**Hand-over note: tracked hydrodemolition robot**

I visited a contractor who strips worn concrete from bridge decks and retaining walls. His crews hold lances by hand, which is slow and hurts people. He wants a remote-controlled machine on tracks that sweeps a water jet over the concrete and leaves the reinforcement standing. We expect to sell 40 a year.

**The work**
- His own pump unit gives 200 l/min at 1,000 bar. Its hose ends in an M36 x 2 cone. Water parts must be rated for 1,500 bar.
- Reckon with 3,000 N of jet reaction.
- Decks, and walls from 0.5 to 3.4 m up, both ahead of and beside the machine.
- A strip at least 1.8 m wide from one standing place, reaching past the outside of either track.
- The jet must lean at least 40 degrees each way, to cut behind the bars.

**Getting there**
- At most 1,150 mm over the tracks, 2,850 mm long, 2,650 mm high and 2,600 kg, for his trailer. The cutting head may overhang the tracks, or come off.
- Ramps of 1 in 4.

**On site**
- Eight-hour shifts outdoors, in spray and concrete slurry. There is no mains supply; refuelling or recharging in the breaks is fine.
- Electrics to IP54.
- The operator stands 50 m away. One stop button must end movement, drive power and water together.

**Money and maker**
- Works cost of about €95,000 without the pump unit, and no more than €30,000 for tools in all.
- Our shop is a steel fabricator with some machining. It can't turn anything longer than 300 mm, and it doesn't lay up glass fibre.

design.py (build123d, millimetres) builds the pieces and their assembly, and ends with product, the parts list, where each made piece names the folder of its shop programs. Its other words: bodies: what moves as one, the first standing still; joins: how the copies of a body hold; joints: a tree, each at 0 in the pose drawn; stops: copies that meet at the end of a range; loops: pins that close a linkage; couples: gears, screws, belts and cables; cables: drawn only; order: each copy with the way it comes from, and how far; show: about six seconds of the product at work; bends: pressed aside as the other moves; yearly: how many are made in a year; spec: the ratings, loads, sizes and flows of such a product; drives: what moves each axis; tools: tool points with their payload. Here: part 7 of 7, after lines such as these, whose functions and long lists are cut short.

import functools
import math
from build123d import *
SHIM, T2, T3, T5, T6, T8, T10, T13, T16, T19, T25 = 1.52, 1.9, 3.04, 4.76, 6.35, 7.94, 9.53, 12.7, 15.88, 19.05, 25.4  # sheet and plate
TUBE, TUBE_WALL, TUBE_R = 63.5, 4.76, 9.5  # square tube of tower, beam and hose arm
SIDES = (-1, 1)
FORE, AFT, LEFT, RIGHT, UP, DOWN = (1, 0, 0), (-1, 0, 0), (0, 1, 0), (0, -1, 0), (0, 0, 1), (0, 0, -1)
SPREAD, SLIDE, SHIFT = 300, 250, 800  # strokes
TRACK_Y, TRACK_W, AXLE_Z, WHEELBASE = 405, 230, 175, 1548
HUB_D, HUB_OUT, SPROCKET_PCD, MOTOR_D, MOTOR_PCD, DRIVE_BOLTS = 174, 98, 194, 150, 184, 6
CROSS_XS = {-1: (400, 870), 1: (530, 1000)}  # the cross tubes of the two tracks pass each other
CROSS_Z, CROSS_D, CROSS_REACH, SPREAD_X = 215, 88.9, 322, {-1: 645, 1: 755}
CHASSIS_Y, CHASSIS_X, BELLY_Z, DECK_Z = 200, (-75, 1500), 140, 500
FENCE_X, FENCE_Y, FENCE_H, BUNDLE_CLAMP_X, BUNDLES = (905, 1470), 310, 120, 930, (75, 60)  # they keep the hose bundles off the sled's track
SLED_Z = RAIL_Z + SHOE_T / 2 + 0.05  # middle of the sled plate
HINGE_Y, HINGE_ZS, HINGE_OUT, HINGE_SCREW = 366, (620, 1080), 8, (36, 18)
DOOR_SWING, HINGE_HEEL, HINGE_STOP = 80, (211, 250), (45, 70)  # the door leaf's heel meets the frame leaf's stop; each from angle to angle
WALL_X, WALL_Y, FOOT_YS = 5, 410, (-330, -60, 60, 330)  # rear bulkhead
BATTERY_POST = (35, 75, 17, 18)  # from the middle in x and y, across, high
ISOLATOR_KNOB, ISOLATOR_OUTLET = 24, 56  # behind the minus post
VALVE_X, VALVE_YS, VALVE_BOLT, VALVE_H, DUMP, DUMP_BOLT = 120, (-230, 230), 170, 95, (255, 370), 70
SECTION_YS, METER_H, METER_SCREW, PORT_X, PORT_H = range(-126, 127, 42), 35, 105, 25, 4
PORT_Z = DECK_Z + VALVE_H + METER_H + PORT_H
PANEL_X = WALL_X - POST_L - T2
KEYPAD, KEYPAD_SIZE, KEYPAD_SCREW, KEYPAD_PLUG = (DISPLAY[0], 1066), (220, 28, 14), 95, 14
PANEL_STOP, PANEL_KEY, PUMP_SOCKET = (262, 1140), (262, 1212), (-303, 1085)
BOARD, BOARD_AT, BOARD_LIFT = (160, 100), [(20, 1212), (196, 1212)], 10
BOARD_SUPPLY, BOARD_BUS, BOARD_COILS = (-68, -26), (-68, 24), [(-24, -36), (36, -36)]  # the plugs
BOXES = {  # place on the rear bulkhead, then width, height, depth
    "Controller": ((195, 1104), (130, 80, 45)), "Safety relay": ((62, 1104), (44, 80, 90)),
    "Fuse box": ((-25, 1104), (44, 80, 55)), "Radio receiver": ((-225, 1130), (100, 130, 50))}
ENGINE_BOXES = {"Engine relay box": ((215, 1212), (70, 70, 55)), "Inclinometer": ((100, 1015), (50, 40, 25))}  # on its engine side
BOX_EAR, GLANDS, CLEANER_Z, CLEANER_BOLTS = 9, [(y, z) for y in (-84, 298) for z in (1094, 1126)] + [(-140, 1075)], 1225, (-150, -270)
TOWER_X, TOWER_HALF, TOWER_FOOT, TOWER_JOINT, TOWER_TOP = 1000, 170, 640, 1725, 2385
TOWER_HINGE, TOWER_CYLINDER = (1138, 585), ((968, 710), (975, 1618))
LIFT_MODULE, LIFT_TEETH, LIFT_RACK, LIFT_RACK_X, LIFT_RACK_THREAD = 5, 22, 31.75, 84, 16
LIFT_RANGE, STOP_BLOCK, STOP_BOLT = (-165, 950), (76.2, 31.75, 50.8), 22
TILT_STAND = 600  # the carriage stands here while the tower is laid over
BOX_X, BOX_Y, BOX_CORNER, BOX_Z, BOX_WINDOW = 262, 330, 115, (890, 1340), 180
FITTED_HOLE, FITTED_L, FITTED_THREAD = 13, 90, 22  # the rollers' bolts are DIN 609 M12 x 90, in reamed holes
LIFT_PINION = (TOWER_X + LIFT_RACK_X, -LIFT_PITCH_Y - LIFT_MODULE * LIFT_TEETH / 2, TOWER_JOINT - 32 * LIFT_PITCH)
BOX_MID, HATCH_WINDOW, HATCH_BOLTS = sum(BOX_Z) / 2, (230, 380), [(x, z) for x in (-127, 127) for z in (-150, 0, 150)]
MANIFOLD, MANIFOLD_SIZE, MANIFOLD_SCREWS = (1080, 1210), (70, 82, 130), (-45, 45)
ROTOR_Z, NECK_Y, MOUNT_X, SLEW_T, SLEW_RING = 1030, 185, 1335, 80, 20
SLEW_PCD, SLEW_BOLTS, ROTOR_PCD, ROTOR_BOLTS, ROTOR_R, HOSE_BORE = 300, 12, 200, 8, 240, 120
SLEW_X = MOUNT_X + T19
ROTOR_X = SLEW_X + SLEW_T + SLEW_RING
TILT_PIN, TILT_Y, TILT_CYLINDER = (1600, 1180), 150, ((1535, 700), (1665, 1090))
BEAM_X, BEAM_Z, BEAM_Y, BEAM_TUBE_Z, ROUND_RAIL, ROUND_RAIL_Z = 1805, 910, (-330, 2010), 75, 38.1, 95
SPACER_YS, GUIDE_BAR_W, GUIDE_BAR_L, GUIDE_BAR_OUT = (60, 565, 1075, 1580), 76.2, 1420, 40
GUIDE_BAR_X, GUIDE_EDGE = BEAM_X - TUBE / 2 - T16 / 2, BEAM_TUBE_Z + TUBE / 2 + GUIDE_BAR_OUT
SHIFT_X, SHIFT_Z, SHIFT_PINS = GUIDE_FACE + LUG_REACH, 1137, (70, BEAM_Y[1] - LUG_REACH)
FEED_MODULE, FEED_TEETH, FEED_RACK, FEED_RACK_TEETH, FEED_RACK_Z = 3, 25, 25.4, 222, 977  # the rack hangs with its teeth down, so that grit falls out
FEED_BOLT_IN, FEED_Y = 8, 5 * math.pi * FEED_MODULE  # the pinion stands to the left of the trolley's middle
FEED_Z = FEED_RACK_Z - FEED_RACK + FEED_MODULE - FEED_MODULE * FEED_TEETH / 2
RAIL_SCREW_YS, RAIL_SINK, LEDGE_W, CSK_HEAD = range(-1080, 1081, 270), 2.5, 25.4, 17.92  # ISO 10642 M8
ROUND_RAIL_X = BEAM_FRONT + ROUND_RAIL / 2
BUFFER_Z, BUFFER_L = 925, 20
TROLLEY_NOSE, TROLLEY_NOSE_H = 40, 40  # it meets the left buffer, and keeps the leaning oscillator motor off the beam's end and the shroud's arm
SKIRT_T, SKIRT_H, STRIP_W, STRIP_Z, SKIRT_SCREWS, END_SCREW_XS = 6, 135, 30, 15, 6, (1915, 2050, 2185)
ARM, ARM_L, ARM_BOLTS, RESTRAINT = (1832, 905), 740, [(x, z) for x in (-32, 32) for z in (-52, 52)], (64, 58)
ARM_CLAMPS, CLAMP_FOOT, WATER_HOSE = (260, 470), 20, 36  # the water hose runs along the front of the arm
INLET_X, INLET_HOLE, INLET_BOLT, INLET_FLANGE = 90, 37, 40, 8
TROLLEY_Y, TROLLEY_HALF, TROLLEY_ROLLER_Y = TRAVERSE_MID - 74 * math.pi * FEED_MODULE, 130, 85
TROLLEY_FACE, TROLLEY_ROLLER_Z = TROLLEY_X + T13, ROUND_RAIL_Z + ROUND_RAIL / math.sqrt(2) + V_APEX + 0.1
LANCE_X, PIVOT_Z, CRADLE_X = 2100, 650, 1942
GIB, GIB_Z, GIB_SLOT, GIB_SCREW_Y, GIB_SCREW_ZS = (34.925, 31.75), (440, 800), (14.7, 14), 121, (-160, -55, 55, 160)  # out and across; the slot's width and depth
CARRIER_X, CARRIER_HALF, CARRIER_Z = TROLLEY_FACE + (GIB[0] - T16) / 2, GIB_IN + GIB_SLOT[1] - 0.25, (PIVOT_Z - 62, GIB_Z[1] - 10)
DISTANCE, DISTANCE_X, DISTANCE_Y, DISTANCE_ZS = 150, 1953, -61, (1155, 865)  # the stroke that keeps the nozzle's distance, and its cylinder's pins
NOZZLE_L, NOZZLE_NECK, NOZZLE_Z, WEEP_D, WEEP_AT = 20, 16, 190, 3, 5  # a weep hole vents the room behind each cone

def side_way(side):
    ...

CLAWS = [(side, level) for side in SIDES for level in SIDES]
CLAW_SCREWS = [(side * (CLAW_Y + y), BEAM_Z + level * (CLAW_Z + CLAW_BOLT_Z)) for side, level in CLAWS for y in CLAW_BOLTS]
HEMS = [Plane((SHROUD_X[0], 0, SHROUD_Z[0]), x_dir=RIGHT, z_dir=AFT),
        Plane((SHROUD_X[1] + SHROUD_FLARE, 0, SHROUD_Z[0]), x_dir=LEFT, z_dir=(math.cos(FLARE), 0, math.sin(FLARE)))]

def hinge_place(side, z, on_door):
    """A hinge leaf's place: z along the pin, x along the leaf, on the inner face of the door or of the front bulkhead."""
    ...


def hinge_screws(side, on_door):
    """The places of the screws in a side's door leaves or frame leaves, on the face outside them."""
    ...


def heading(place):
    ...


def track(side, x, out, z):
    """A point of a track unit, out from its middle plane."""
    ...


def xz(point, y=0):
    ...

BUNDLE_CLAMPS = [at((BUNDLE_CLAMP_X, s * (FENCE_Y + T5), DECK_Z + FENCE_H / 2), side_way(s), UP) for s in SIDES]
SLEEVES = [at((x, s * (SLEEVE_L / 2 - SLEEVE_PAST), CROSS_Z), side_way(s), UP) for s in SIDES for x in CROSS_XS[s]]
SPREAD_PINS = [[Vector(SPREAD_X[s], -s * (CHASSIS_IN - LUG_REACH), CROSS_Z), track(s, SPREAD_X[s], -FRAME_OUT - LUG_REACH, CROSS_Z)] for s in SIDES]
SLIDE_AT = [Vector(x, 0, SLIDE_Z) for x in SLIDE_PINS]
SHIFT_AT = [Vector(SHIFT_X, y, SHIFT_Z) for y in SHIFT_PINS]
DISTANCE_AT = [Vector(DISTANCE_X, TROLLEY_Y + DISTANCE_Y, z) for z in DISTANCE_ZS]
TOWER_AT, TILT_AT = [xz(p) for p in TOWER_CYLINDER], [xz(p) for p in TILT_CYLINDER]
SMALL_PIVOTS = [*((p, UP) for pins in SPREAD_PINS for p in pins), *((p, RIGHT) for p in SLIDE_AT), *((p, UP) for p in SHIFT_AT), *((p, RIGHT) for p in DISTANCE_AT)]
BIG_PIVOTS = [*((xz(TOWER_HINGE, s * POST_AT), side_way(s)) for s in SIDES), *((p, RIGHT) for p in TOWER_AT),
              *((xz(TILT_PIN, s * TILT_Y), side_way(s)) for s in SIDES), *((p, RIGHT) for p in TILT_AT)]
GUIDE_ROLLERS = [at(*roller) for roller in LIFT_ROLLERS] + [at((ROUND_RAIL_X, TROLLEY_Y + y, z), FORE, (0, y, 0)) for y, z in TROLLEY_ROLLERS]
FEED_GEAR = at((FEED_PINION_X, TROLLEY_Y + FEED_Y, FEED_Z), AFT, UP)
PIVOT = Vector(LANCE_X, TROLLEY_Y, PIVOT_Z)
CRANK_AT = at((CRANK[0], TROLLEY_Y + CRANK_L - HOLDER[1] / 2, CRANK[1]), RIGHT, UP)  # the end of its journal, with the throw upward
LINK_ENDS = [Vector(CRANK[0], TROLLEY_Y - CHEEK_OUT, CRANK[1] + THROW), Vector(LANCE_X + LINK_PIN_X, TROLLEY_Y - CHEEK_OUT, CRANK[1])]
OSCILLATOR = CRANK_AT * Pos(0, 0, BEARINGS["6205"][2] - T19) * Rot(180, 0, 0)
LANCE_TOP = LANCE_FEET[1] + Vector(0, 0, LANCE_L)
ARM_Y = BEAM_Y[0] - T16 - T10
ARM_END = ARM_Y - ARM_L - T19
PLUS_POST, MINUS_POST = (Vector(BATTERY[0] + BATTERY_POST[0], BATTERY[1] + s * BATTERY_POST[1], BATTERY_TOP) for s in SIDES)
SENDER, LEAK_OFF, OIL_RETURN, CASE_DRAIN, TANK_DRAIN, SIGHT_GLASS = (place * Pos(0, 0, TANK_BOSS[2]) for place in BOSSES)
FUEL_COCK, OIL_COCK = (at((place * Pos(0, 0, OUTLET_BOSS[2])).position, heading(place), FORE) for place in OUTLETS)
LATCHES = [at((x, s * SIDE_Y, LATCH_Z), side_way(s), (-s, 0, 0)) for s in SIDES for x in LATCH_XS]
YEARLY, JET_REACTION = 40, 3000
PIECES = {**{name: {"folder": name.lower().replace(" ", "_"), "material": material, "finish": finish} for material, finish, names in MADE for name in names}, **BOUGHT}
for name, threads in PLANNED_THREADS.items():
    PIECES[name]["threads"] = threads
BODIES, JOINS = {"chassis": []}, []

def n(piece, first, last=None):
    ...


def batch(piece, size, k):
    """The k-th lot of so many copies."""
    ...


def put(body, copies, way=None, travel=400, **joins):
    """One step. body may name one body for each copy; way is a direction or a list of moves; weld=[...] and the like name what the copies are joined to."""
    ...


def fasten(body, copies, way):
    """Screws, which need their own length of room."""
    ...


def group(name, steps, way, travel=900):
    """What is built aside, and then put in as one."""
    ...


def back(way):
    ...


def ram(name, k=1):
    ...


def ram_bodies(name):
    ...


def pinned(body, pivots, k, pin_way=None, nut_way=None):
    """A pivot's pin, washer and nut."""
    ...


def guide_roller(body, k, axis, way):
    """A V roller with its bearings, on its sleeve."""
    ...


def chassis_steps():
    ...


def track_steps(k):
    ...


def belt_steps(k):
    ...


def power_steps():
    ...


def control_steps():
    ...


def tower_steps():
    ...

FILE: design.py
def head_steps():
    b, plate = "rotor", ["Rotor plate-1"]
    rotor = [put(b, plate), put(b, n("Rotor ear", 1, 4) + n("Tilt base ear", 1, 2) + n("Rotor rib", 1, 2), FORE, weld=plate)]
    steps = [put(["carriage", b], ["Slew housing-1", "Slew ring-1"], FORE), fasten("carriage", n("Slew screw", 1, SLEW_BOLTS), FORE), *group("rotor", rotor, FORE),
             fasten(b, n("Rotor bolt", 1, ROTOR_BOLTS), FORE), put(ram_bodies("tilt"), ram("Tilt"), FORE), *pinned(b, BIG_PIVOTS, 6)]
    b, plate = "tilt frame", ["Guide plate-1"]
    frame = [put(b, plate), put(b, n("Tilt cheek", 1, 2) + n("Tilt rod ear", 1, 2), AFT, weld=plate), put(b, n("Cylinder lug", 9, 10), FORE, weld=plate),
             *[put(b, n("Pivot bush", j + 3), side_way(SIDES[j]), 60, press=n("Tilt cheek", j + 1)) for j in range(2)]]
    steps += [*group("tilt frame", frame, FORE), *pinned("rotor", BIG_PIVOTS, 4), *pinned("rotor", BIG_PIVOTS, 5), *pinned(b, BIG_PIVOTS, 7)]
    b, tubes, spacers = "beam", ["Lower beam tube-1", "Upper beam tube-1"], n("Beam spacer", 1, len(SPACER_YS))
    beam = [put(b, tubes[0]), put(b, spacers, UP, weld=tubes[:1]), put(b, tubes[1], UP, weld=spacers)]
    for k in range(2):
        beam += [put(b, n("Rail ledge", k + 1), FORE, weld=[tubes[k]]), put(b, n("Guide bar", k + 1), AFT, weld=[tubes[k]])]
    beam += [put(b, n("Beam end", k + 1), side_way(side), weld=tubes + n("Rail ledge", 1, 2)) for k, side in enumerate(SIDES)]
    beam += [put(b, "Beam gusset-1", UP, weld=["Beam end-2", tubes[1]]), put(b, n("Beam lug", 1, 2), RIGHT, weld=["Beam end-2"]), put(b, "Feed rack-1", FORE), fasten(b, n("Feed rack screw", 1, 8), FORE),
             put(b, n("Round rail", 1, 2), FORE), fasten(b, n("Rail screw", 1, 2 * len(RAIL_SCREW_YS)), FORE), put(b, "Buffer-1", LEFT, 40), put(b, "Buffer-2", RIGHT, 40)]
    steps += group("beam", beam, FORE)
    for k, (_, level) in enumerate(CLAWS):
        steps += group(f"claw {k + 1}", [put("tilt frame", n("Guide claw", k + 1)), put("tilt frame", n("Shoe", k + 5), (0, 0, -level), 60)], (0, 0, level), 60)
    steps += [fasten("tilt frame", n("Claw screw", 1, len(CLAW_SCREWS)), FORE), put(ram_bodies("shift"), ram("Shift"), FORE),
              *pinned("tilt frame", SMALL_PIVOTS, 6), *reversed(pinned(b, SMALL_PIVOTS, 7, nut_way=[(-300, 0, 0)])), *lance_steps()]  # over the gusset the nut is held, and the pin turned into it
    walls = ["Shroud rear wall-1", "Shroud front wall-1"]
    shroud = [put(b, "Shroud end-1"), put(b, walls, LEFT, weld=["Shroud end-1"]), put(b, "Shroud end-2", LEFT, weld=walls)]
    shroud += [put(b, n("Shroud arm", k + 1), UP, weld=[f"Shroud end-{k + 1}", walls[0]]) for k in range(2)]
    shroud += [put(b, "Slot lip-1", DOWN), put(b, n("Long strip", 3, 4), DOWN), fasten(b, n("Lip screw", 1, 2 * SKIRT_SCREWS), UP), put(b, n("Lip nut", 1, 2 * SKIRT_SCREWS), DOWN, 16)]
    for k, side in enumerate(SIDES):
        out = tuple(HEMS[k].z_dir)
        shroud += [put(b, n("Long skirt", k + 1), out), put(b, n("Long strip", k + 1), out), fasten(b, batch("Skirt screw", SKIRT_SCREWS, k), out),
                   put(b, batch("Skirt nut", SKIRT_SCREWS, k), [tuple(Vector(out) * -24), (0, 0, -300)]), put(b, n("End skirt", k + 1), side_way(side)), put(b, n("End strip", k + 1), side_way(side)),
                   put(b, n("Wear plate", k + 1), DOWN), fasten(b, batch("Skirt screw", 3, k + 4), side_way(side)), put(b, batch("Skirt nut", 3, k + 4), [(0, -side * 16, 0), (0, 0, -300)])]
    steps += group("shroud", shroud, FORE)
    for k, side in enumerate(SIDES):
        steps += [put(b, n("Ear washer", k + 1), side_way(side)), fasten(b, n("Ear bolt", k + 1), side_way(side)), fasten(b, n("Shroud bolt", k + 1), side_way(side))]
    arm = [put(b, "Hose arm-1"), put(b, "Hose arm flange-1", LEFT, weld=["Hose arm-1"]), put(b, "Hose arm head-1", RIGHT, weld=["Hose arm-1"]),
           put(b, n("Hose clamp", 1, 2), FORE, weld=["Hose arm-1"]), put(b, ["Water inlet-1", "Restraint washer-1"], RIGHT), fasten(b, n("Inlet bolt", 1, 2), RIGHT), fasten(b, "Restraint bolt-1", RIGHT)]
    b = "lance"
    lower = [put(b, "Nozzle nut-1"), put(b, "Nozzle-1", UP), put(b, "Lance tube-1", UP), put(b, "Lance coupling-1", UP)]
    return steps + [*group("hose arm", arm, RIGHT), fasten("beam", n("Hose arm bolt", 1, 4), RIGHT), put(b, "Lance tube-2", UP), put(b, "Lance saddle-1", FORE, clamp=["Lance tube-2"]),
                    fasten(b, n("Lance clamp bolt", 1, 4), FORE), put(b, "Lance swivel-1", UP), *group("lance extension", lower, DOWN, 360)]


def lance_steps():
    b, g = "trolley", "feed pinion"
    plate = ["Trolley plate-1"]
    frame = [put(b, plate), put(b, n("Trolley lug", 1, 2), FORE, weld=plate), put(b, n("Bridge post", 1, 2), AFT, weld=plate)]
    steps = group("trolley", frame + [put(b, n("Roller bridge", k), AFT, weld=n("Bridge post", k)) for k in (1, 2)], FORE)
    for k in range(8, 12):  # each nut is held behind the bridge, and its bolt turned into it
        way = [(0, 0, -30), (0, SIDES[k % 2] * 120, 0), (0, 0, -400)] if k < 10 else UP
        steps += [*guide_roller(b, k, FORE, way), put(b, n("Trolley roller nut", k - 7), DOWN if k < 10 else [(0, 1000, 0), (0, 0, 300)]),
                  put(b, n("Trolley roller bolt", k - 7), FORE, FITTED_L + 3)]
    c, nipples = "lance carrier", len(SLEEVES) + len(BIG_PIVOTS)
    steps += group(c, [put(c, "Lance carrier-1"), put(c, n("Carrier lug", 1, 2), FORE, weld=["Lance carrier-1"]), put([c, "cradle"], ["Angle drive-1", "Angle flange-1"], AFT),
                       fasten(c, n("Angle drive bolt", 1, 4), FORE)], DOWN, 480)
    for k, side in enumerate(SIDES):
        steps += [put(b, n("Gib", k + 1), side_way(side), 60), fasten(b, batch("Gib screw", len(GIB_SCREW_ZS), k), FORE), put(b, n("Grease nipple", nipples + k + 1), side_way(side), 15)]
    steps += [put(ram_bodies("distance"), ram("Distance"), FORE), *pinned(b, SMALL_PIVOTS, 8), *pinned(c, SMALL_PIVOTS, 9)]
    motor = [put([b, g], ["Feed motor-1", "Feed shaft-1"]), put(g, "Feed key-1", tuple(heading(FEED_GEAR * Rot(-90, 0, 0))), 30), put(g, "Feed pinion-1", AFT), put(g, "Pinion washer-2", AFT), fasten(g, "Pinion bolt-2", AFT)]
    steps += [*group("feed drive", motor, FORE), fasten(b, n("Feed motor screw", 1, 2), FORE)]
    b, g = "cradle", "crank"
    cradle = [put(b, "Cradle back-1"), put(b, n("Cradle cheek", 1, 2) + ["Oscillator bracket-1", "Crank bracket-1"], FORE, weld=["Cradle back-1"]),
              put([g, b], ["Crank inner ring-1", "Crank outer ring-1"], RIGHT), put([g, b], ["Journal inner ring-1", "Journal outer ring-1"], RIGHT),
              put(g, "Crank-1", RIGHT, press=["Crank inner ring-1", "Journal inner ring-1"]),
              put([b, g], ["Oscillator motor-1", "Oscillator shaft-1"], LEFT), fasten(b, n("Oscillator screw", 1, 2), LEFT), put(g, "Crank pin-1", UP, press=["Crank-1"])]
    JOINS.append(["Journal outer ring-1", "Crank bracket-1", "press"])
    steps += [*group("cradle", cradle, FORE), fasten(b, n("Cradle bolt", 1, 4), FORE), put("lance", "Lance holder-1", FORE)]
    link, rings = [put("link", "Link-1")], batch("Roller ring", 4, len(GUIDE_ROLLERS) // 4)
    for k, (side, end) in enumerate(zip(SIDES, (g, "lance"))):
        out = side_way(side)
        steps += [put("lance", rings[k], out, 60), put(["lance", b], n("Trunnion inner ring", k + 1) + n("Trunnion outer ring", k + 1), out, 60),
                  put("lance", n("Trunnion", k + 1), out, 60), put(end, rings[k + 2], RIGHT, 60)]
        link += [put([end, "link"], n("Link inner ring", k + 1) + n("Link outer ring", k + 1), RIGHT, 60)]
        JOINS.extend([[f"Trunnion outer ring-{k + 1}", f"Cradle cheek-{k + 1}", "press"], [f"Link outer ring-{k + 1}", "Link-1", "press"]])
    return steps + [*group("link", link, RIGHT, 100), put(g, "Trunnion-3", RIGHT, 60), put("lance", "Trunnion-4", RIGHT, 60)]


def cover_screws(body, washers, screws, way):
    return [put(body, washers, way, 15), fasten(body, screws, way)]


def cover_steps():
    b, steps = "chassis", []
    for k, name in enumerate(("right", "left")):
        d, skin, out = f"{name} door", f"{name.capitalize()} door-1", side_way(SIDES[k])
        tape, ahead = n("Grille tape", k + 1), heading(hinge_screws(SIDES[k], True)[0])
        door = [put(d, skin), put(d, tape, back(out), glue=[skin]), put(d, ("Grille-1", "Left grille-1")[k], back(out), glue=tape)]
        door += [] if k else [put(d, "Duct seal-1", back(out), glue=["Grille-1"])]
        door += [put([d, f"latch {j}"], n("Latch housing", j) + n("Latch cam", j), out) for j in (2 * k + 1, 2 * k + 2)] + [fasten(d, batch("Latch screw", 4, k), out)]
        door += [put(d, batch(piece, 4, k), back(out), 20) for piece in ("Latch washer", "Latch nut")]
        steps += [*group(d, door, [(0, 0, 20), (0, SIDES[k] * 400, 0)]), *cover_screws(d, n("Hood washer", 8 + 4 * k, 11 + 4 * k), batch("Door screw", 4, k), ahead)]
    ribs = [*n("Bracket rib", 1, 2), "Lifting eye-1"]
    bracket = [put(b, "Bracket plate-1"), put(b, ribs + n("Wing cap", 1, 2), AFT, weld=["Bracket plate-1"]), put(b, "Bracket bar-1", AFT, weld=["Bracket plate-1", *ribs])]
    doors_open = {copy: [0, side * 200, 0] for k, (side, name) in enumerate(zip(SIDES, ("right", "left")))
                  for body in (f"{name} door", f"latch {2 * k + 1}", f"latch {2 * k + 2}") for copy in BODIES[body]}
    return steps + [{**put(b, "Cowl-1", AFT, 500), "aside": doors_open}, *cover_screws(b, n("Hood washer", 1, 4), n("Hood screw", 1, 4), AFT), *group("rear bracket", bracket, AFT), fasten(b, n("Bracket bolt", 1, 6), AFT),
                    put(b, "Roof-1", UP), *cover_screws(b, n("Hood washer", 5, 7), n("Hood screw", 5, 7), UP), put(b, ["Intake cap-1", *n("Rain hood spacer", 1, 2)], UP), put(b, "Rain hood-1", UP), fasten(b, n("Rain hood screw", 1, 2), UP)]


ORDER = [*chassis_steps(), *track_steps(0), *track_steps(1), *belt_steps(0), *belt_steps(1), *power_steps(), *control_steps(), *tower_steps(), *head_steps(), *cover_steps()]


# ---------------------------------------------------------------- axes
def joint(name, kind, on, moves, point, axis, limits=None, **more):
    return {"name": name, "type": kind, "on": on, "moves": moves, "at": list(point), "axis": list(axis), **({"range": list(limits)} if limits else {}), **more}


def drive(name, by, rated, peak, speed, brake=True):
    # The travel, lift and feed drives have a spring brake; that of a cylinder or of the angle drive is its load-holding valve, the rotator's its worm
    return {"joint": name, "by": by, "rated": rated, "peak": peak, "speed": speed, "brake": brake}


def stops(name, limits, *pairs):
    return [{"joint": name, "at": end, "between": pair} for end, pair in zip(limits, (pairs * 2)[:2])]


TRAVERSE = [y + side * (BUFFER_L + TROLLEY_HALF + nose) - TROLLEY_Y for y, side, nose in zip(BEAM_Y, (1, -1), (0, TROLLEY_NOSE))]
JOINTS, DRIVES, STOPS, COUPLES = [], [], [], []
for k, (side, name) in enumerate(zip(SIDES, ("right", "left"))):
    knuckle = hinge_place(side, HINGE_ZS[0], True)
    JOINTS += [joint(f"{name} spread", "slide", "chassis", f"{name} track", (CROSS_XS[side][0], side * CHASSIS_Y, CROSS_Z), side_way(side), (0, SPREAD)),
               joint(f"{name} drive", "hinge", f"{name} track", f"{name} sprocket", track(side, 0, 0, AXLE_Z), LEFT),
               joint(f"{name} idler", "hinge", f"{name} track", f"{name} idler", track(side, WHEELBASE, 0, AXLE_Z), LEFT),
               joint(f"{name} door", "hinge", "chassis", f"{name} door", knuckle.position, -heading(knuckle), (0, DOOR_SWING), after={f"latch {2 * k + j}": 90 for j in (1, 2)}, holds_by="hand")]
    JOINTS += [joint(f"latch {j + 1}", "hinge", f"{name} door", f"latch {j + 1}", LATCHES[j].position, side_way(side), (0, 90), holds_by=n("Latch housing", j + 1) + n("Latch cam", j + 1)) for j in (2 * k, 2 * k + 1)]
    DRIVES += [drive(f"{name} drive", n("Travel motor", k + 1) + n("Travel hub", k + 1), 1300, 1500, 214), drive(f"{name} spread", ram("Spread", k + 1), 26000, 26900, 20)]
    STOPS += stops(f"{name} spread", (0, SPREAD), ram("Spread", k + 1)) + stops(f"{name} door", [DOOR_SWING], n("Frame leaf", 2 * k + 1) + n("Door leaf", 2 * k + 1))
    COUPLES += [{"follows": f"{name} idler", "drive": f"{name} drive", "between": n("Idler", k + 1) + n("Sprocket", k + 1), "belt": f"Rubber track-{k + 1}"}]
# Against overturning, the controller frees the lift above its middle stand (0) and the rotator only while both spread sensors report the tracks fully out,
# and stops the water and all rising moves on more than 3 degrees of slope.
# It lets the tower lean only while the sled is out, where the rotor's tail clears the deck.
# It tilts the tower past 10 degrees only with the water off, tracks and sled out, and the carriage raised to TILT_STAND. At any tilt it works out the head's lowest
# point from its counts, and stops the move 50 above the tracks' ground: at 36 degrees with the head facing down, at 59 with it tilted up. The key frees the rest of
# the 90 degrees at creep speed, for rigging with the head over a deck's edge or taken off. The cylinder pushes with 25 bar only, so the tower sinks by its weight.
# Near a shroud's end it leans the lance only so far that the jet's line stays 40 inside the wear plate and the skirt, down to the work:
# 15 degrees at the traverse's stop, and all 45 from 360 before it.
TRACKS_OUT = {"right spread": SPREAD, "left spread": SPREAD}
JOINTS += [
    joint("tower slide", "slide", "chassis", "sled", (TOWER_X, 0, SLED_Z), FORE, (0, SLIDE)),
    joint("tower tilt", "hinge", "sled", "tower", xz(TOWER_HINGE), LEFT, (0, 90), after={**TRACKS_OUT, "tower slide": SLIDE, "lift": TILT_STAND}),
    joint("lift", "slide", "tower", "carriage", (TOWER_X, 0, BOX_MID), UP, LIFT_RANGE, after=TRACKS_OUT),  # on the two sections fitted; each further one adds 660
    joint("lift pinion", "hinge", "carriage", "lift pinion", LIFT_PINION, FORE),
    joint("head rotation", "hinge", "carriage", "rotor", (ROTOR_X, 0, ROTOR_Z), FORE, (-180, 180), after=TRACKS_OUT),
    joint("head tilt", "hinge", "rotor", "tilt frame", xz(TILT_PIN), RIGHT, (0, 90)),
    joint("side shift", "slide", "tilt frame", "beam", (GUIDE_BAR_X, 0, BEAM_Z), LEFT, (-SHIFT, 0)),
    joint("traverse", "slide", "beam", "trolley", (ROUND_RAIL_X, TROLLEY_Y, BEAM_Z), LEFT, TRAVERSE),
    joint("feed pinion", "hinge", "trolley", "feed pinion", FEED_GEAR.position, FORE),
    joint("lance distance", "slide", "trolley", "lance carrier", (CARRIER_X, TROLLEY_Y, PIVOT_Z), DOWN, (0, DISTANCE)),
    joint("attack angle", "hinge", "lance carrier", "cradle", (CRADLE_X, TROLLEY_Y, PIVOT_Z), FORE, (-45, 45)),
    joint("oscillation", "hinge", "cradle", "crank", CRANK_AT.position, LEFT),
    joint("link", "hinge", "crank", "link", LINK_ENDS[0], LEFT),
    joint("lance", "hinge", "cradle", "lance", PIVOT, LEFT)]
DRIVES += [  # a cylinder's peak is its pull at 200 bar, on its shortest lever
    drive("tower slide", ram("Slide"), 15000, 15300, 30), drive("tower tilt", ram("Tower"), 15000, 16200, 3),
    drive("lift", ["Lift drive-1", "Lift shaft-1"], 10000, 10900, 50), drive("head rotation", ["Slew housing-1", "Slew ring-1"], 4000, 6000, 12),
    drive("head tilt", ram("Tilt"), 2800, 2870, 5), drive("side shift", ram("Shift"), 18000, 18900, 30), drive("lance distance", ram("Distance"), 5500, 5790, 350),
    drive("traverse", ["Feed motor-1", "Feed shaft-1"], 3000, 4000, 500), drive("attack angle", ["Angle drive-1", "Angle flange-1"], 300, 380, 60),
    drive("oscillation", ["Oscillator motor-1", "Oscillator shaft-1"], 40, 50, 2160, False)]
STOPS += [*stops("tower slide", (0, SLIDE), ram("Slide")), *stops("side shift", (-SHIFT, 0), ram("Shift")), *stops("lance distance", (0, DISTANCE), ram("Distance")),
          *stops("lift", LIFT_RANGE, ["Carriage ring-1", "Lift stop-1"], ["Carriage ring-2", "Lift stop-2"]),
          *stops("traverse", TRAVERSE, ["Trolley plate-1", "Buffer-1"], ["Trolley plate-1", "Buffer-2"])]
COUPLES += [
    {"follows": "lift pinion", "drive": "lift", "ratio": -math.degrees(2 / (LIFT_MODULE * LIFT_TEETH)), "between": ["Lift pinion-1", "Base rack-1"]},  # higher up it runs on in the second rack
    {"follows": "feed pinion", "drive": "traverse", "ratio": math.degrees(2 / (FEED_MODULE * FEED_TEETH)), "between": ["Feed pinion-1", "Feed rack-1"]}]
LOOPS = [{"between": ["link", "lance"], "at": list(LINK_ENDS[1]), "axis": list(LEFT)}]
for name, base, head, pins, axis in (  # each cylinder swings on its two pins
        ("right spread", "chassis", "right track", SPREAD_PINS[0], UP), ("left spread", "chassis", "left track", SPREAD_PINS[1], UP),
        ("slide", "chassis", "sled", SLIDE_AT, LEFT), ("tower", "sled", "tower", TOWER_AT, LEFT), ("tilt", "rotor", "tilt frame", TILT_AT, LEFT),
        ("shift", "tilt frame", "beam", SHIFT_AT, UP), ("distance", "trolley", "lance carrier", DISTANCE_AT, LEFT)):
    barrel, rod = ram_bodies(name)
    JOINTS += [joint(barrel, "hinge", base, barrel, pins[0], axis), joint(rod, "slide", barrel, rod, pins[1], (pins[1] - pins[0]).normalized())]
    LOOPS += [{"between": [rod, head], "at": list(pins[1]), "axis": list(axis)}]


# ---------------------------------------------------------------- hoses and cables
# Oil, 200 bar, 45 l/min: tank, pump, pressure filter, dump valve, two valve banks, their flow meters, drives; back through cooler, return filter and dip pipe.
#   The banks' shuttle valves pass the highest load pressure from the right bank through the left one to the pump's control, which delivers 20 bar above it.
#   The sections' limiters give the feed motor 140 bar at most and the oscillator motor 115, either way, so that neither stalls above its peak torque.
#   The distance cylinder's relief lets the lance give way when the nozzle is fed into the work.
#   The dump valve's tank port, with its relief, joins the return gallery, which runs from the left bank through the right one to the cooler.
#   The right bank feeds the right track's motor and spread, the tower tilt and, by the right manifold, lift, head tilt, side shift and traverse;
#   the left bank the left track's, the tower slide and, by the left manifold, head rotation, lance distance, attack angle and oscillation. The pump's case drains to the tank.
# Fuel: tank cock, engine, and the leak-off back to the tank.
# Water, to 1500 bar and 240 l/min: from a separate pump to the inlet on the hose arm, then through the right mast's eye to the lance.
# +12 V from the battery, each lead behind its fuse on the post: starter (300 A, 35 mm2), alternator (80 A, 16 mm2), engine relay box (80 A, 16 mm2), fuse box (40 A, 6 mm2), then key switch.
# Minus through the isolator on its post: to the engine (35 mm2), to the cabinet (6 mm2), and by an earth strap (35 mm2) to the chassis, under the dump valve's outer bolt.
# +12 V engine, from the relay box: starter solenoid (30 A, on the key's start contact), glow plugs (30 A, timed), fuel solenoid (1 A, through key and safety relay; it shuts without current).
# +12 V logic, 3 A behind the key switch: controller, display, keypad, radio receiver, inclinometer and safety relay, on one CAN bus with the two valve boards; the sensors.
# +12 V valves, 2 x 10 A through the safety relay: each valve board drives the 14 coils of one bank (0.85 A each, 7 at a time); the dump valve (1.7 A).
# The two stop buttons and the radio's stop channel open the safety relay: the dump valve vents the banks, the spools centre, the spring brakes close,
#   the fuel solenoid stops the engine, and the pump socket stops the water.
# The main harness leads from the cabinet to the two meter blocks, the spread cylinders' sensors, the inclinometer, the dump valve, the engine relay box,
#   the engine's senders, the fuel level and the filter switch.
# Nothing electric goes forward of the hood. Each of the 14 axes has a flow meter; the controller finds its zero by the rise in pressure when it creeps against
#   a stop or its cylinder's end, the traverse's anew on each step. The rotator's worm does not creep: its count is kept, and is zeroed with the beam set level.
SLEEVE, DUSTY, HOSE, LEAD = "#45484b rubber", "#a9a6ad rubber", "black rubber", "#26282a plastic"


def run(d, finish, *legs):
    """A hose or cable; each leg names a body, then the points that move with it."""
    stations = [(body, Vector(point)) for body, *points in legs for point in points]
    chords = [(b - a).normalized() for (_, a), (_, b) in zip(stations, stations[1:])]
    ways = [(before + after).normalized() for before, after in zip(chords[:1] + chords, chords + chords[-1:])]
    return {"d": d, "finish": finish, "through": [[body, list(point), list(way)] for (body, point), way in zip(stations, ways)]}


def line(d, finish, *points):
    return run(d, finish, ("chassis", *points))


def gland(k):
    """The way out of the cabinet through a gland."""
    return [(x, *GLANDS[k]) for x in (WALL_X - 15, WALL_X + 30)]


def plug(name, y=0):
    (across, up), (_, high, deep) = {**BOXES, **ENGINE_BOXES}[name]
    return (WALL_X - deep - 12 if name in BOXES else WALL_X + T5 + deep + 12, across + y, up - high / 2 + 18)


def port(side, section, row):
    """A work port on a meter block; the sections count outward from the machine's middle."""
    return (VALVE_X + row * PORT_X, VALVE_YS[side > 0] + side * SECTION_YS[section], PORT_Z)


def through_clamp(k):
    return [(BUNDLE_CLAMPS[k] * Pos(0, 0, CLAMP_FOOT + BUNDLES[k] / 2)).position + Vector(end * 25, 0, 0) for end in SIDES]


def socket(k, place):
    return (WALL_X - BOARD_LIFT - 11, BOARD_AT[k][0] - place[0], BOARD_AT[k][1] + place[1])


LANCE_Y, BLOCK_Y = TROLLEY_Y, BOX_Y + T10 + MANIFOLD_SIZE[1] / 2
PLUS, MINUS = PLUS_POST + Vector(-32, 0, BATTERY_POST[3] + 6), MINUS_POST + Vector(-ISOLATOR_OUTLET, 0, BATTERY_POST[3] + 6)
RIGHT_EXIT, LEFT_EXIT, BRANCH, NECK, LANCE_UNIT = (700, -240, 640), (700, 240, 640), (60, 298, 1085), (1298, -20, 850), (2030, 420, 752)
WATER_X = ARM[0] + INLET_X
MAIN_FEED = [plug("Fuse box", -8), (-80, -55, 1085), (-50, -82, 1092), *gland(0), (100, -30, 1115), (200, 130, 1060), (420, 255, 1000)]
CABLES = [
    # to the carriage: each bundle is clamped outside its fence, clear of the sled's track, and lies there in a loop that the lift takes up
    # (1800 or more long from the clamp, for a span of 1680 at most)
    run(BUNDLES[0], SLEEVE, ("chassis", RIGHT_EXIT, (765, -272, 632), (835, -346, 590), *through_clamp(0), (1080, -362, 543), (1260, -358, 541), (1460, -356, 542),
                             (1555, -380, 552), (1590, -445, 570), (1550, -508, 588), (1465, -522, 598), (1370, -514, 625)), ("carriage", (975, -512, 958), (931, -492, 1085), (952, -454, 1154), (1045, -BLOCK_Y, 1205))),
    run(BUNDLES[1], SLEEVE, ("chassis", LEFT_EXIT, (765, 272, 630), (835, 342, 588), *through_clamp(1), (1120, 354, 538), (1320, 354, 536), (1480, 360, 548), (1600, 395, 630), (1630, 445, 770), (1540, 483, 897)),
        ("carriage", (1118, 466, 952), (1008, 421, 1011), (920, BLOCK_Y, 1145))),
    # over the masts to the feed motor and to the lance unit: each bundle ends in a rolling loop before the beam, which the traverse takes up
    # (3150 and 3050 beyond the eyes, for spans of 2600 in a pass; a loop on the carriage pays out through the eye for the head's other moves)
    run(75, SLEEVE, ("carriage", (MANIFOLD[0], -BLOCK_Y - 8, 1275), (1040, -403, 1401), (956, -423, 1443), (852, -442, 1400), (792, -439, 1165), (818, -432, 916), (862, -430, 730),
                     (1013, -420, 638), (1180, -402, 695), (1240, -420, 950), (1246, -446, 1200), (1229, -438, 1420), (1262, -425, 1670), (1345, -415, 1890),
                     (1475, -410, 2061), (1650, -310, 2110)), ("beam", (1800, -150, 1990), (1884, -7, 1715), (1930, 170, 1480), (1960, 450, 1370), (1980, 900, 1360), (1990, 1140, 1140)),
        ("trolley", (1995, 900, 920), (1998, 500, 917), (TROLLEY_FACE + 105, LANCE_Y + FEED_Y + 62, FEED_Z))),
    run(60, SLEEVE, ("carriage", (885, BLOCK_Y, 1190), (782, 399, 1273), (759, 409, 1354), (788, 415, 1436), (874, 417, 1496), (1043, 393, 1524), (1111, 356, 1577), (1153, 259, 1737), (1249, 148, 1876),
                     (1450, 123, 1907)), ("beam", (1639, 130, 1902), (1840, 160, 1860), (2000, 290, 1600), (2080, 480, 1329), (2110, 903, 1252), (2110, 1144, 999)),
        ("lance carrier", (2089, 904, 760), LANCE_UNIT), ("cradle", OSCILLATOR.position + Vector(0, 104, 0))),
    run(12, HOSE, ("lance carrier", LANCE_UNIT, (1975, 345, 730), (1900, 300, 690), (1840, 245, 655), (CARRIER_X - 75, LANCE_Y + 68, PIVOT_Z))),
    run(12, HOSE, ("lance carrier", LANCE_UNIT, (2045, 340, 800)), ("trolley", (2085, 260, 1000), (2075, 160, 1100), (2035, 85, 1085)), ("distance barrel", (1982, 62, 1062))),
    # on the carriage: to the lift drive, to the rotator, and to the neck
    run(45, DUSTY, ("carriage", (1045, -372, 1262), (998, -374, 1323), (927, -372, 1413), (829, -375, 1439), (752, -382, 1387), (734, -383, 1220), (728, -384, 941), (785, -353, 783),
                    (885, -307, 762), (955, -276, 826), (970, -270, 952))),
    run(45, DUSTY, ("carriage", (930, BLOCK_Y, 1275), (980, 379, 1342), (1048, 378, 1387), (1151, 371, 1399), (1273, 316, 1395), (1351, 245, 1346), (SLEW_X + 46, 204, ROTOR_Z + 250))),
    run(70, SLEEVE, ("carriage", (1100, -421, 1240), (1204, -506, 1279), (1289, -538, 1280), (1384, -545, 1249), (1525, -510, 1134), (1586, -466, 898), (1519, -392, 744), (1425, -279, 694),
                     (1338, -131, 750), NECK)),
    # through the rotator's bore, on swivel fittings, to the tilt and shift cylinders
    run(16, HOSE, ("carriage", NECK, (1290, -10, 940), (1345, 0, 1005)), ("rotor", (1463, 0, 1002), (1508, 0, 950)), ("tilt barrel", (1510, 0, 868), (1523, 0, 818))),
    run(14, DUSTY, ("carriage", NECK, (1288, -30, 975), (1345, -22, 1045)), ("rotor", (1465, -22, 1050), (1520, -50, 1120), (1530, -100, 1240), (1580, -190, 1310)),
        ("tilt frame", (1686, -220, 1335), (1829, -200, 1345), (1935, -252, 1270), (1944, -273, 1176), (1890, -200, 1137), (1860, 0, 1170), (1858, 110, 1150), (SHIFT_X + 42, 150, SHIFT_Z))),
    run(14, DUSTY, ("carriage", NECK, (1290, 12, 975), (1345, 20, 1045)), ("rotor", (1465, 20, 1050), (1535, 0, 1130), (1570, -90, 1250)),
        ("tilt frame", (1700, -230, 1245), (1830, -170, 1290), (1850, 40, 1270), (1860, 150, 1190), (SHIFT_X + 42, 178, SHIFT_Z))),
    # to the tower cylinder, with one turn that the sled's travel draws out
    run(16, HOSE, ("chassis", (650, -250, 590), (677, -178, 612), (718, -142, 627), (755, -92, 682), (766, -17, 690), (773, 35, 617), (770, -18, 551), (774, -92, 565)),
        ("sled", (808, -118, 608), (867, -97, 630), (940, -60, 605), (1030, -58, 620)), ("tower barrel", (1075, -30, 741), (1057, -10, 794), (1036, 0, 817))),
    # water, 5200 long from the arm to the lance, for 4700 at most; the far end of the pump's hose lies on the ground, and counts with the chassis
    run(WATER_HOSE, "#2b6ea6 rubber", ("beam", (WATER_X, ARM_END - 45, ARM[1]), (1912, -1235, 884), (1895, -1320, 815), (1875, -1450, 742), (1850, -1620, 660)),
        ("chassis", (ARM[0], -1900, 400), (ARM[0], -2120, 70), (ARM[0], -2330, 19))),
    run(WATER_HOSE, SLEEVE, ("beam", (WATER_X, ARM_END + 50, ARM[1]), *((ARM[0] + TUBE / 2 + CLAMP_FOOT + WATER_HOSE / 2, ARM_Y - out + end * 30, ARM[1]) for out in ARM_CLAMPS[::-1] for end in SIDES),
                             (1898, -466, 917), (1844, -378, 980)),
        ("carriage", (1683, -376, 1079), (1520, -385, 1230), (1400, -350, 1470), (1374, -360, 1750), (1398, -361, 1930), (1481, -351, 2058), (1622, -256, 2093)),
        ("beam", (1790, -50, 1930), (1995, 85, 1620), (2130, 290, 1440), (2200, 700, 1405), (2210, 1152, 1406), (2210, 1336, 1215)),
        ("lance", (2195, 1152, 1028), (2121, 290, 1078), (LANCE_X, LANCE_Y + 45, 990), LANCE_TOP + Vector(0, 0, 52))),
    # oil under the hood: suction, pressure, the dump valve's tank line, pressure and return between the banks, the load signal, return, case drain, and from the meters to the front
    line(36, HOSE, (OIL_COCK * Pos(45, 0, 32)).position, (215, 388, 766), (300, 372, 735), (362, 366, 726)),
    line(20, HOSE, (384, 363, 850), (311, 345, 835), (251, 331, 763), (255, 340, 595)),
    line(20, HOSE, (225, 345, 582), (185, 340, 583), (148, 335, 584)),
    line(20, HOSE, (225, 385, 582), (185, 374, 583), (148, 366, 584)),
    *[line(d, HOSE, (VALVE_X + 2, 80, z), (VALVE_X + 2, -80, z)) for d, z in ((20, 580), (20, 552), (10, 528))],

    line(10, HOSE, (148, 290, 522), (230, 278, 530), (330, 270, 552), (455, 268, 580), (503, 274, 660), (502, 281, 745), (481, 283, 773), (453, 283, 778)),
    line(20, HOSE, (148, -345, 584), (178, -362, 598), (196, -396, 655), (225, -410, 690)),
    line(20, HOSE, (225, -405, 1100), (170, -380, 1085), (125, -305, 1050), (116, -236, 1040)),
    line(12, HOSE, (379, 283, 775), (370, 255, 900), (280, 200, 1020), (170, 40, 1085), (122, -50, 1070), CASE_DRAIN.position + Vector(0, 0, 20)),
    line(26, HOSE, port(-1, 4, 1), (195, -286, 650), (231, -296, 647), (308, -315, 603), (401, -305, 532), (560, -300, 532), (650, -255, 595), RIGHT_EXIT),
    line(26, HOSE, port(1, 4, 1), (177, 275, 686), (238, 280, 728), (310, 290, 800), (420, 288, 840), (588, 246, 790), (665, 222, 715), LEFT_EXIT),
    # fuel and its leak-off, coolant and air
    line(8, HOSE, FUEL_COCK.position + Vector(0, -30, 0), (-68, -385, 675), (-50, -340, 620), (8, -255, 610), (70, -250, 650), (200, -240, 665), (295, -200, 690)),
    line(8, HOSE, (325, -150, 1000), (245, -140, 930), (212, -140, 760), (170, -170, 675), (70, -205, 655), (8, -225, 615), (-70, -300, 625), (-110, -385, 760), (-85, -385, 865),
         LEAK_OFF.position + Vector(0, -20, 0)),
    line(32, HOSE, (490, -270, 1060), (500, -298, 1068), (540, -325, 1102), (550, -356, 1110)),
    line(32, HOSE, (350, -280, 680), (345, -320, 678), (335, -376, 682)),
    line(45, HOSE, (143, -220, CLEANER_Z), (245, -217, 1212), (322, -206, 1166), (375, -195, 1100)),
    # down through the deck: to the travel motors, each with a loop of 570 for the spread's 375, and to the spread and slide cylinders
    *[run(16, HOSE, ("chassis", port(s, 1, -1), (98, s * 96, 707), (101, s * 40, 699), (102, s * 14, 619), (110, s * 22, 483), (73, s * 64, 381), (62, s * 150, 352), (82, s * 215, 348),
                     (150, s * 245, 345), (255, s * 245, 340)), (f"{name} track", (320, s * 245, 262), (255, s * 245, 184), (150, s * 245, AXLE_Z), (MOTOR_D / 2 - 8, s * 245, AXLE_Z)))
      for s, name in zip(SIDES, ("right", "left"))],
    *[line(14, HOSE, port(s, 1, 1), (144, s * 102, 687), (142, s * 57, 686), (140, s * 10, 619), (135, s * 20, 485), (180, s * 85, 400), (260, s * 112, 375), (520, s * 100, 361),
           (SPREAD_X[-s] + s * 25, s * 62, 325), (SPREAD_X[-s] + s * 36, s * 47, CROSS_Z + 12)) for s in SIDES],
    line(12, HOSE, port(1, 0, 1), (158, 65, 663), (165, 30, 656), (162, -10, 588), (146, -2, 480), (190, -70, 425), (260, -102, 394), (450, -75, 384), (517, -31, 380), (543, -4, 405)),
    # battery, starter, earth strap, alternator, engine relay box and the cabinet's supply
    line(11, "red plastic", PLUS, (585, 262, 820), (490, 245, 900), (340, 225, 915), (280, 165, 840), (272, 115, 825)),
    line(11, LEAD, MINUS, (580, 378, 772), (618, 310, 803), (648, 210, 803), (650, 110, 760), (545, 70, 720)),
    line(11, LEAD, MINUS, (505, 420, 730), (445, 430, 690), (415, 438, 610), (350, 440, 535), (DUMP[0] + 12, DUMP[1] + DUMP_BOLT, DECK_Z + 16)),
    line(7, "red plastic", (600, -140, 900), (615, -80, 925), (625, 100, 900), (605, 225, 820), PLUS),
    line(7, "red plastic", PLUS, (590, 275, 870), (430, 285, 1060), (200, 250, 1185), plug("Engine relay box", 15)),
    *[line(5, finish, *(Vector(point) + Vector(0, 0, 3 * side) for point in MAIN_FEED), *end) for side, finish, end in (
        (-1, "red plastic", [(580, 280, 850), PLUS]), (1, LEAD, [(590, 380, 850), MINUS]))],
    # from the relay box to the starter's solenoid, the glow plugs and the fuel solenoid
    line(6, LEAD, plug("Engine relay box", -15), (140, 200, 1165), (215, 180, 1020), (250, 160, 850), (258, 115, 815)),
    line(6, LEAD, plug("Engine relay box", -5), (180, 212, 1170), (380, 200, 1080), (512, 121, 1040), (520, 30, 1032)),
    line(5, LEAD, plug("Engine relay box", 5), (180, 225, 1165), (390, 215, 1070), (545, 90, 1010), (563, 20, 955)),
    # valve harnesses, down behind the oil tank
    line(11, LEAD, socket(0, BOARD_COILS[1]), (-42, -50, 1153), (-36, -71, 1137), *gland(1), (111, -110, 1088), (27, -140, 995), (18, -110, 936), (22, -102, 721), (26, -104, 592), (66, -104, 555)),
    line(11, LEAD, socket(1, BOARD_COILS[0]), (-84, 261, 1179), (-78, 300, 1151), *gland(3), (103, 276, 1086), (28, 214, 1005), (19, 219, 948), (22, 201, 722), (29, 190, 591), (66, 188, 555)),
    # main harness: meter blocks, spread sensors, inclinometer, dump valve, relay box, senders, filter switch, fuel level, rear stop button, pump socket, radio
    line(11, LEAD, plug("Controller", 30), (-59, 266, 1095), (-45, 288, 1098), *gland(2), BRANCH),
    line(7, LEAD, BRANCH, (40, 265, 1034), (18, 250, 951), (24, 240, 720), (31, 232, 630), (VALVE_X - 54, VALVE_YS[1], 612)),
    line(7, LEAD, BRANCH, (55, 200, 1060), (45, -100, 1050), (20, -180, 950), (20, -190, 720), (36, -215, 640), (VALVE_X - 54, VALVE_YS[0], 612)),
    *[line(5, LEAD, BRANCH, (45, 200 + 5 * s, 1030), (20, 150 + 5 * s, 950), (20, 40 + 5 * s, 720), (70, s * 5, 560), (118, s * 5, 485), (175, s * 80, 370), (260, s * 112, 358), (520, s * 110, 340),
           (SPREAD_X[-s] - 30, s * 90, 300), (SPREAD_X[-s], s * 87.5, CROSS_Z + 43)) for s in SIDES],
    line(5, LEAD, BRANCH, (70, 220, 1060), (72, 130, 1025), plug("Inclinometer")),
    line(6, LEAD, BRANCH, (150, 350, 1040), (220, 425, 850), (245, 425, 700), (255, 390, 645)),
    line(6, LEAD, BRANCH, (95, 275, 1120), (105, 235, 1175), plug("Engine relay box")),
    line(6, LEAD, BRANCH, (180, 250, 1050), (280, 110, 990), (325, 60, 980)),
    line(5, LEAD, BRANCH, (78, 220, 1075), (85, 0, 1080), (100, -120, 1085), (112, -164, 1085)),
    line(5, LEAD, BRANCH, (45, 290, 1020), (8, 286, 1010), (-40, 265, 1018), (-66, 215, 1018), (-71, 202, 994)),
    line(6, LEAD, BRANCH, (50, 302, 1010), (8, 300, 998), (-130, 292, 995), (-165, 120, 985), (-170, 40, 925), (-170, 11, 902)),
    line(6, LEAD, BRANCH, (34, 250, 1060), (28, 0, 1050), (28, -200, 1035), (48, -285, 1070), (36, -302, 1083), (WALL_X + 10, *PUMP_SOCKET)),
    line(6, LEAD, plug("Radio receiver", 20), (-72, -175, 1080), (-45, -142, 1076), *gland(4), (58, -100, 1062), (40, 100, 1065), (42, 255, 1072), BRANCH),
    # in the cabinet
    line(5, LEAD, (PANEL_X + 40, PANEL_KEY[0], PANEL_KEY[1] - 5), (-82, 285, 1180), (-72, 300, 1115), gland(2)[0]),
    line(6, LEAD, plug("Safety relay", -3), (-118, 100, 1062), (-95, 240, 1068), (-52, 292, 1088), gland(2)[0]),
    line(5, LEAD, plug("Fuse box"), (-85, -15, 1110), (-80, 120, 1190), (-85, 245, 1212), (PANEL_X + 40, *PANEL_KEY)),
    line(5, LEAD, (PANEL_X + 40, PANEL_KEY[0] + 5, PANEL_KEY[1]), (-80, 265, 1190), (-75, 225, 1110), plug("Controller", 15)),
    line(6, LEAD, plug("Fuse box", 8), (-87, -6, 1080), (-107, 27, 1080), plug("Safety relay", -8)),
    line(5, LEAD, (PANEL_X + 40, *PANEL_STOP), (-90, 240, 1120), (-100, 150, 1088), (-110, 95, 1080), plug("Safety relay", 10)),
    line(5, LEAD, plug("Controller", -30), (-81, 141, 1075), (-110, 91, 1070), plug("Safety relay", 4)),
    line(5, LEAD, plug("Controller", -15), (-75, 170, 1100), (-90, 150, 1135), (PANEL_X + 35, 140, 1145)),
    line(5, LEAD, plug("Controller", -22), (-85, 165, 1072), (-108, 112, 1076), (-120, 93, 1069), (PANEL_X + 14, *KEYPAD)),
    *[line(6, LEAD, plug("Safety relay"), (-106, 72, 1100), (-98, 100, 1150), (-50, socket(k, BOARD_SUPPLY)[1], 1180), socket(k, BOARD_SUPPLY)) for k in range(2)],
    *[line(5, LEAD, plug("Controller"), (-72, 195, 1110), (-62, 190, 1190), (-45, socket(k, BOARD_BUS)[1], 1232), socket(k, BOARD_BUS)) for k in range(2)]]

product = {
    "name": "Tracked hydrodemolition robot", "yearly": YEARLY, "pieces": PIECES, "bodies": BODIES, "joins": JOINS,
    "joints": JOINTS, "stops": STOPS, "loops": LOOPS, "couples": COUPLES, "drives": DRIVES, "cables": CABLES, "order": ORDER,
    "bends": [["Slot lip-1", "Lance tube-1"]],  # deep in a cut the coupling and the upper tube fold its lips aside in the same way
    "tools": [{"on": "Nozzle-1", "at": [LANCE_X, TROLLEY_Y, NOZZLE_Z], "payload_kg": 0}],
    "show": [{"move": {"tower tilt": 0, "head tilt": 0, **move}, "seconds": seconds} for seconds, move in (
        (0.8, {**TRACKS_OUT, "tower slide": SLIDE, "side shift": -SHIFT}),
        (0.6, {"lift": LIFT_RANGE[0] + 5, "attack angle": 25, "lance distance": 43, "traverse": 100}),  # down to the deck
        (1.1, {"traverse": 1500, "oscillation": 1800}),  # one pass over it
        (0.5, {"right drive": 83, "left drive": 83, "attack angle": 0, "lance distance": 0}),
        (1.1, {"traverse": 100, "attack angle": -25, "lance distance": 43, "oscillation": 3600}),
        (1.0, {"lift": 900, "head tilt": 90, "attack angle": 0, "lance distance": 0}),  # up to a wall
        (1.1, {"head rotation": 35, "head tilt": 90, "traverse": 1000, "oscillation": 5040}),
        (0.5, {"head rotation": 0, "head tilt": 90, "lift": TILT_STAND}),
        (0.7, {"head tilt": 90, "tower tilt": 50}))],  # laid over, with the water off
    "spec": {"grams": 2300000, "volts": 12, "ip": 54, "use": "vehicle, outdoor, wet",
             "loads": [{"on": "Nozzle nut-1", "newtons": JET_REACTION, "way": list(UP)}],
             "flows": [{"of": "water", "bar": 1500, "bore": 3, "in": list(LANCE_TOP + Vector(0, 0, 48)), "out": [LANCE_X, TROLLEY_Y, NOZZLE_Z + 2]}]}}
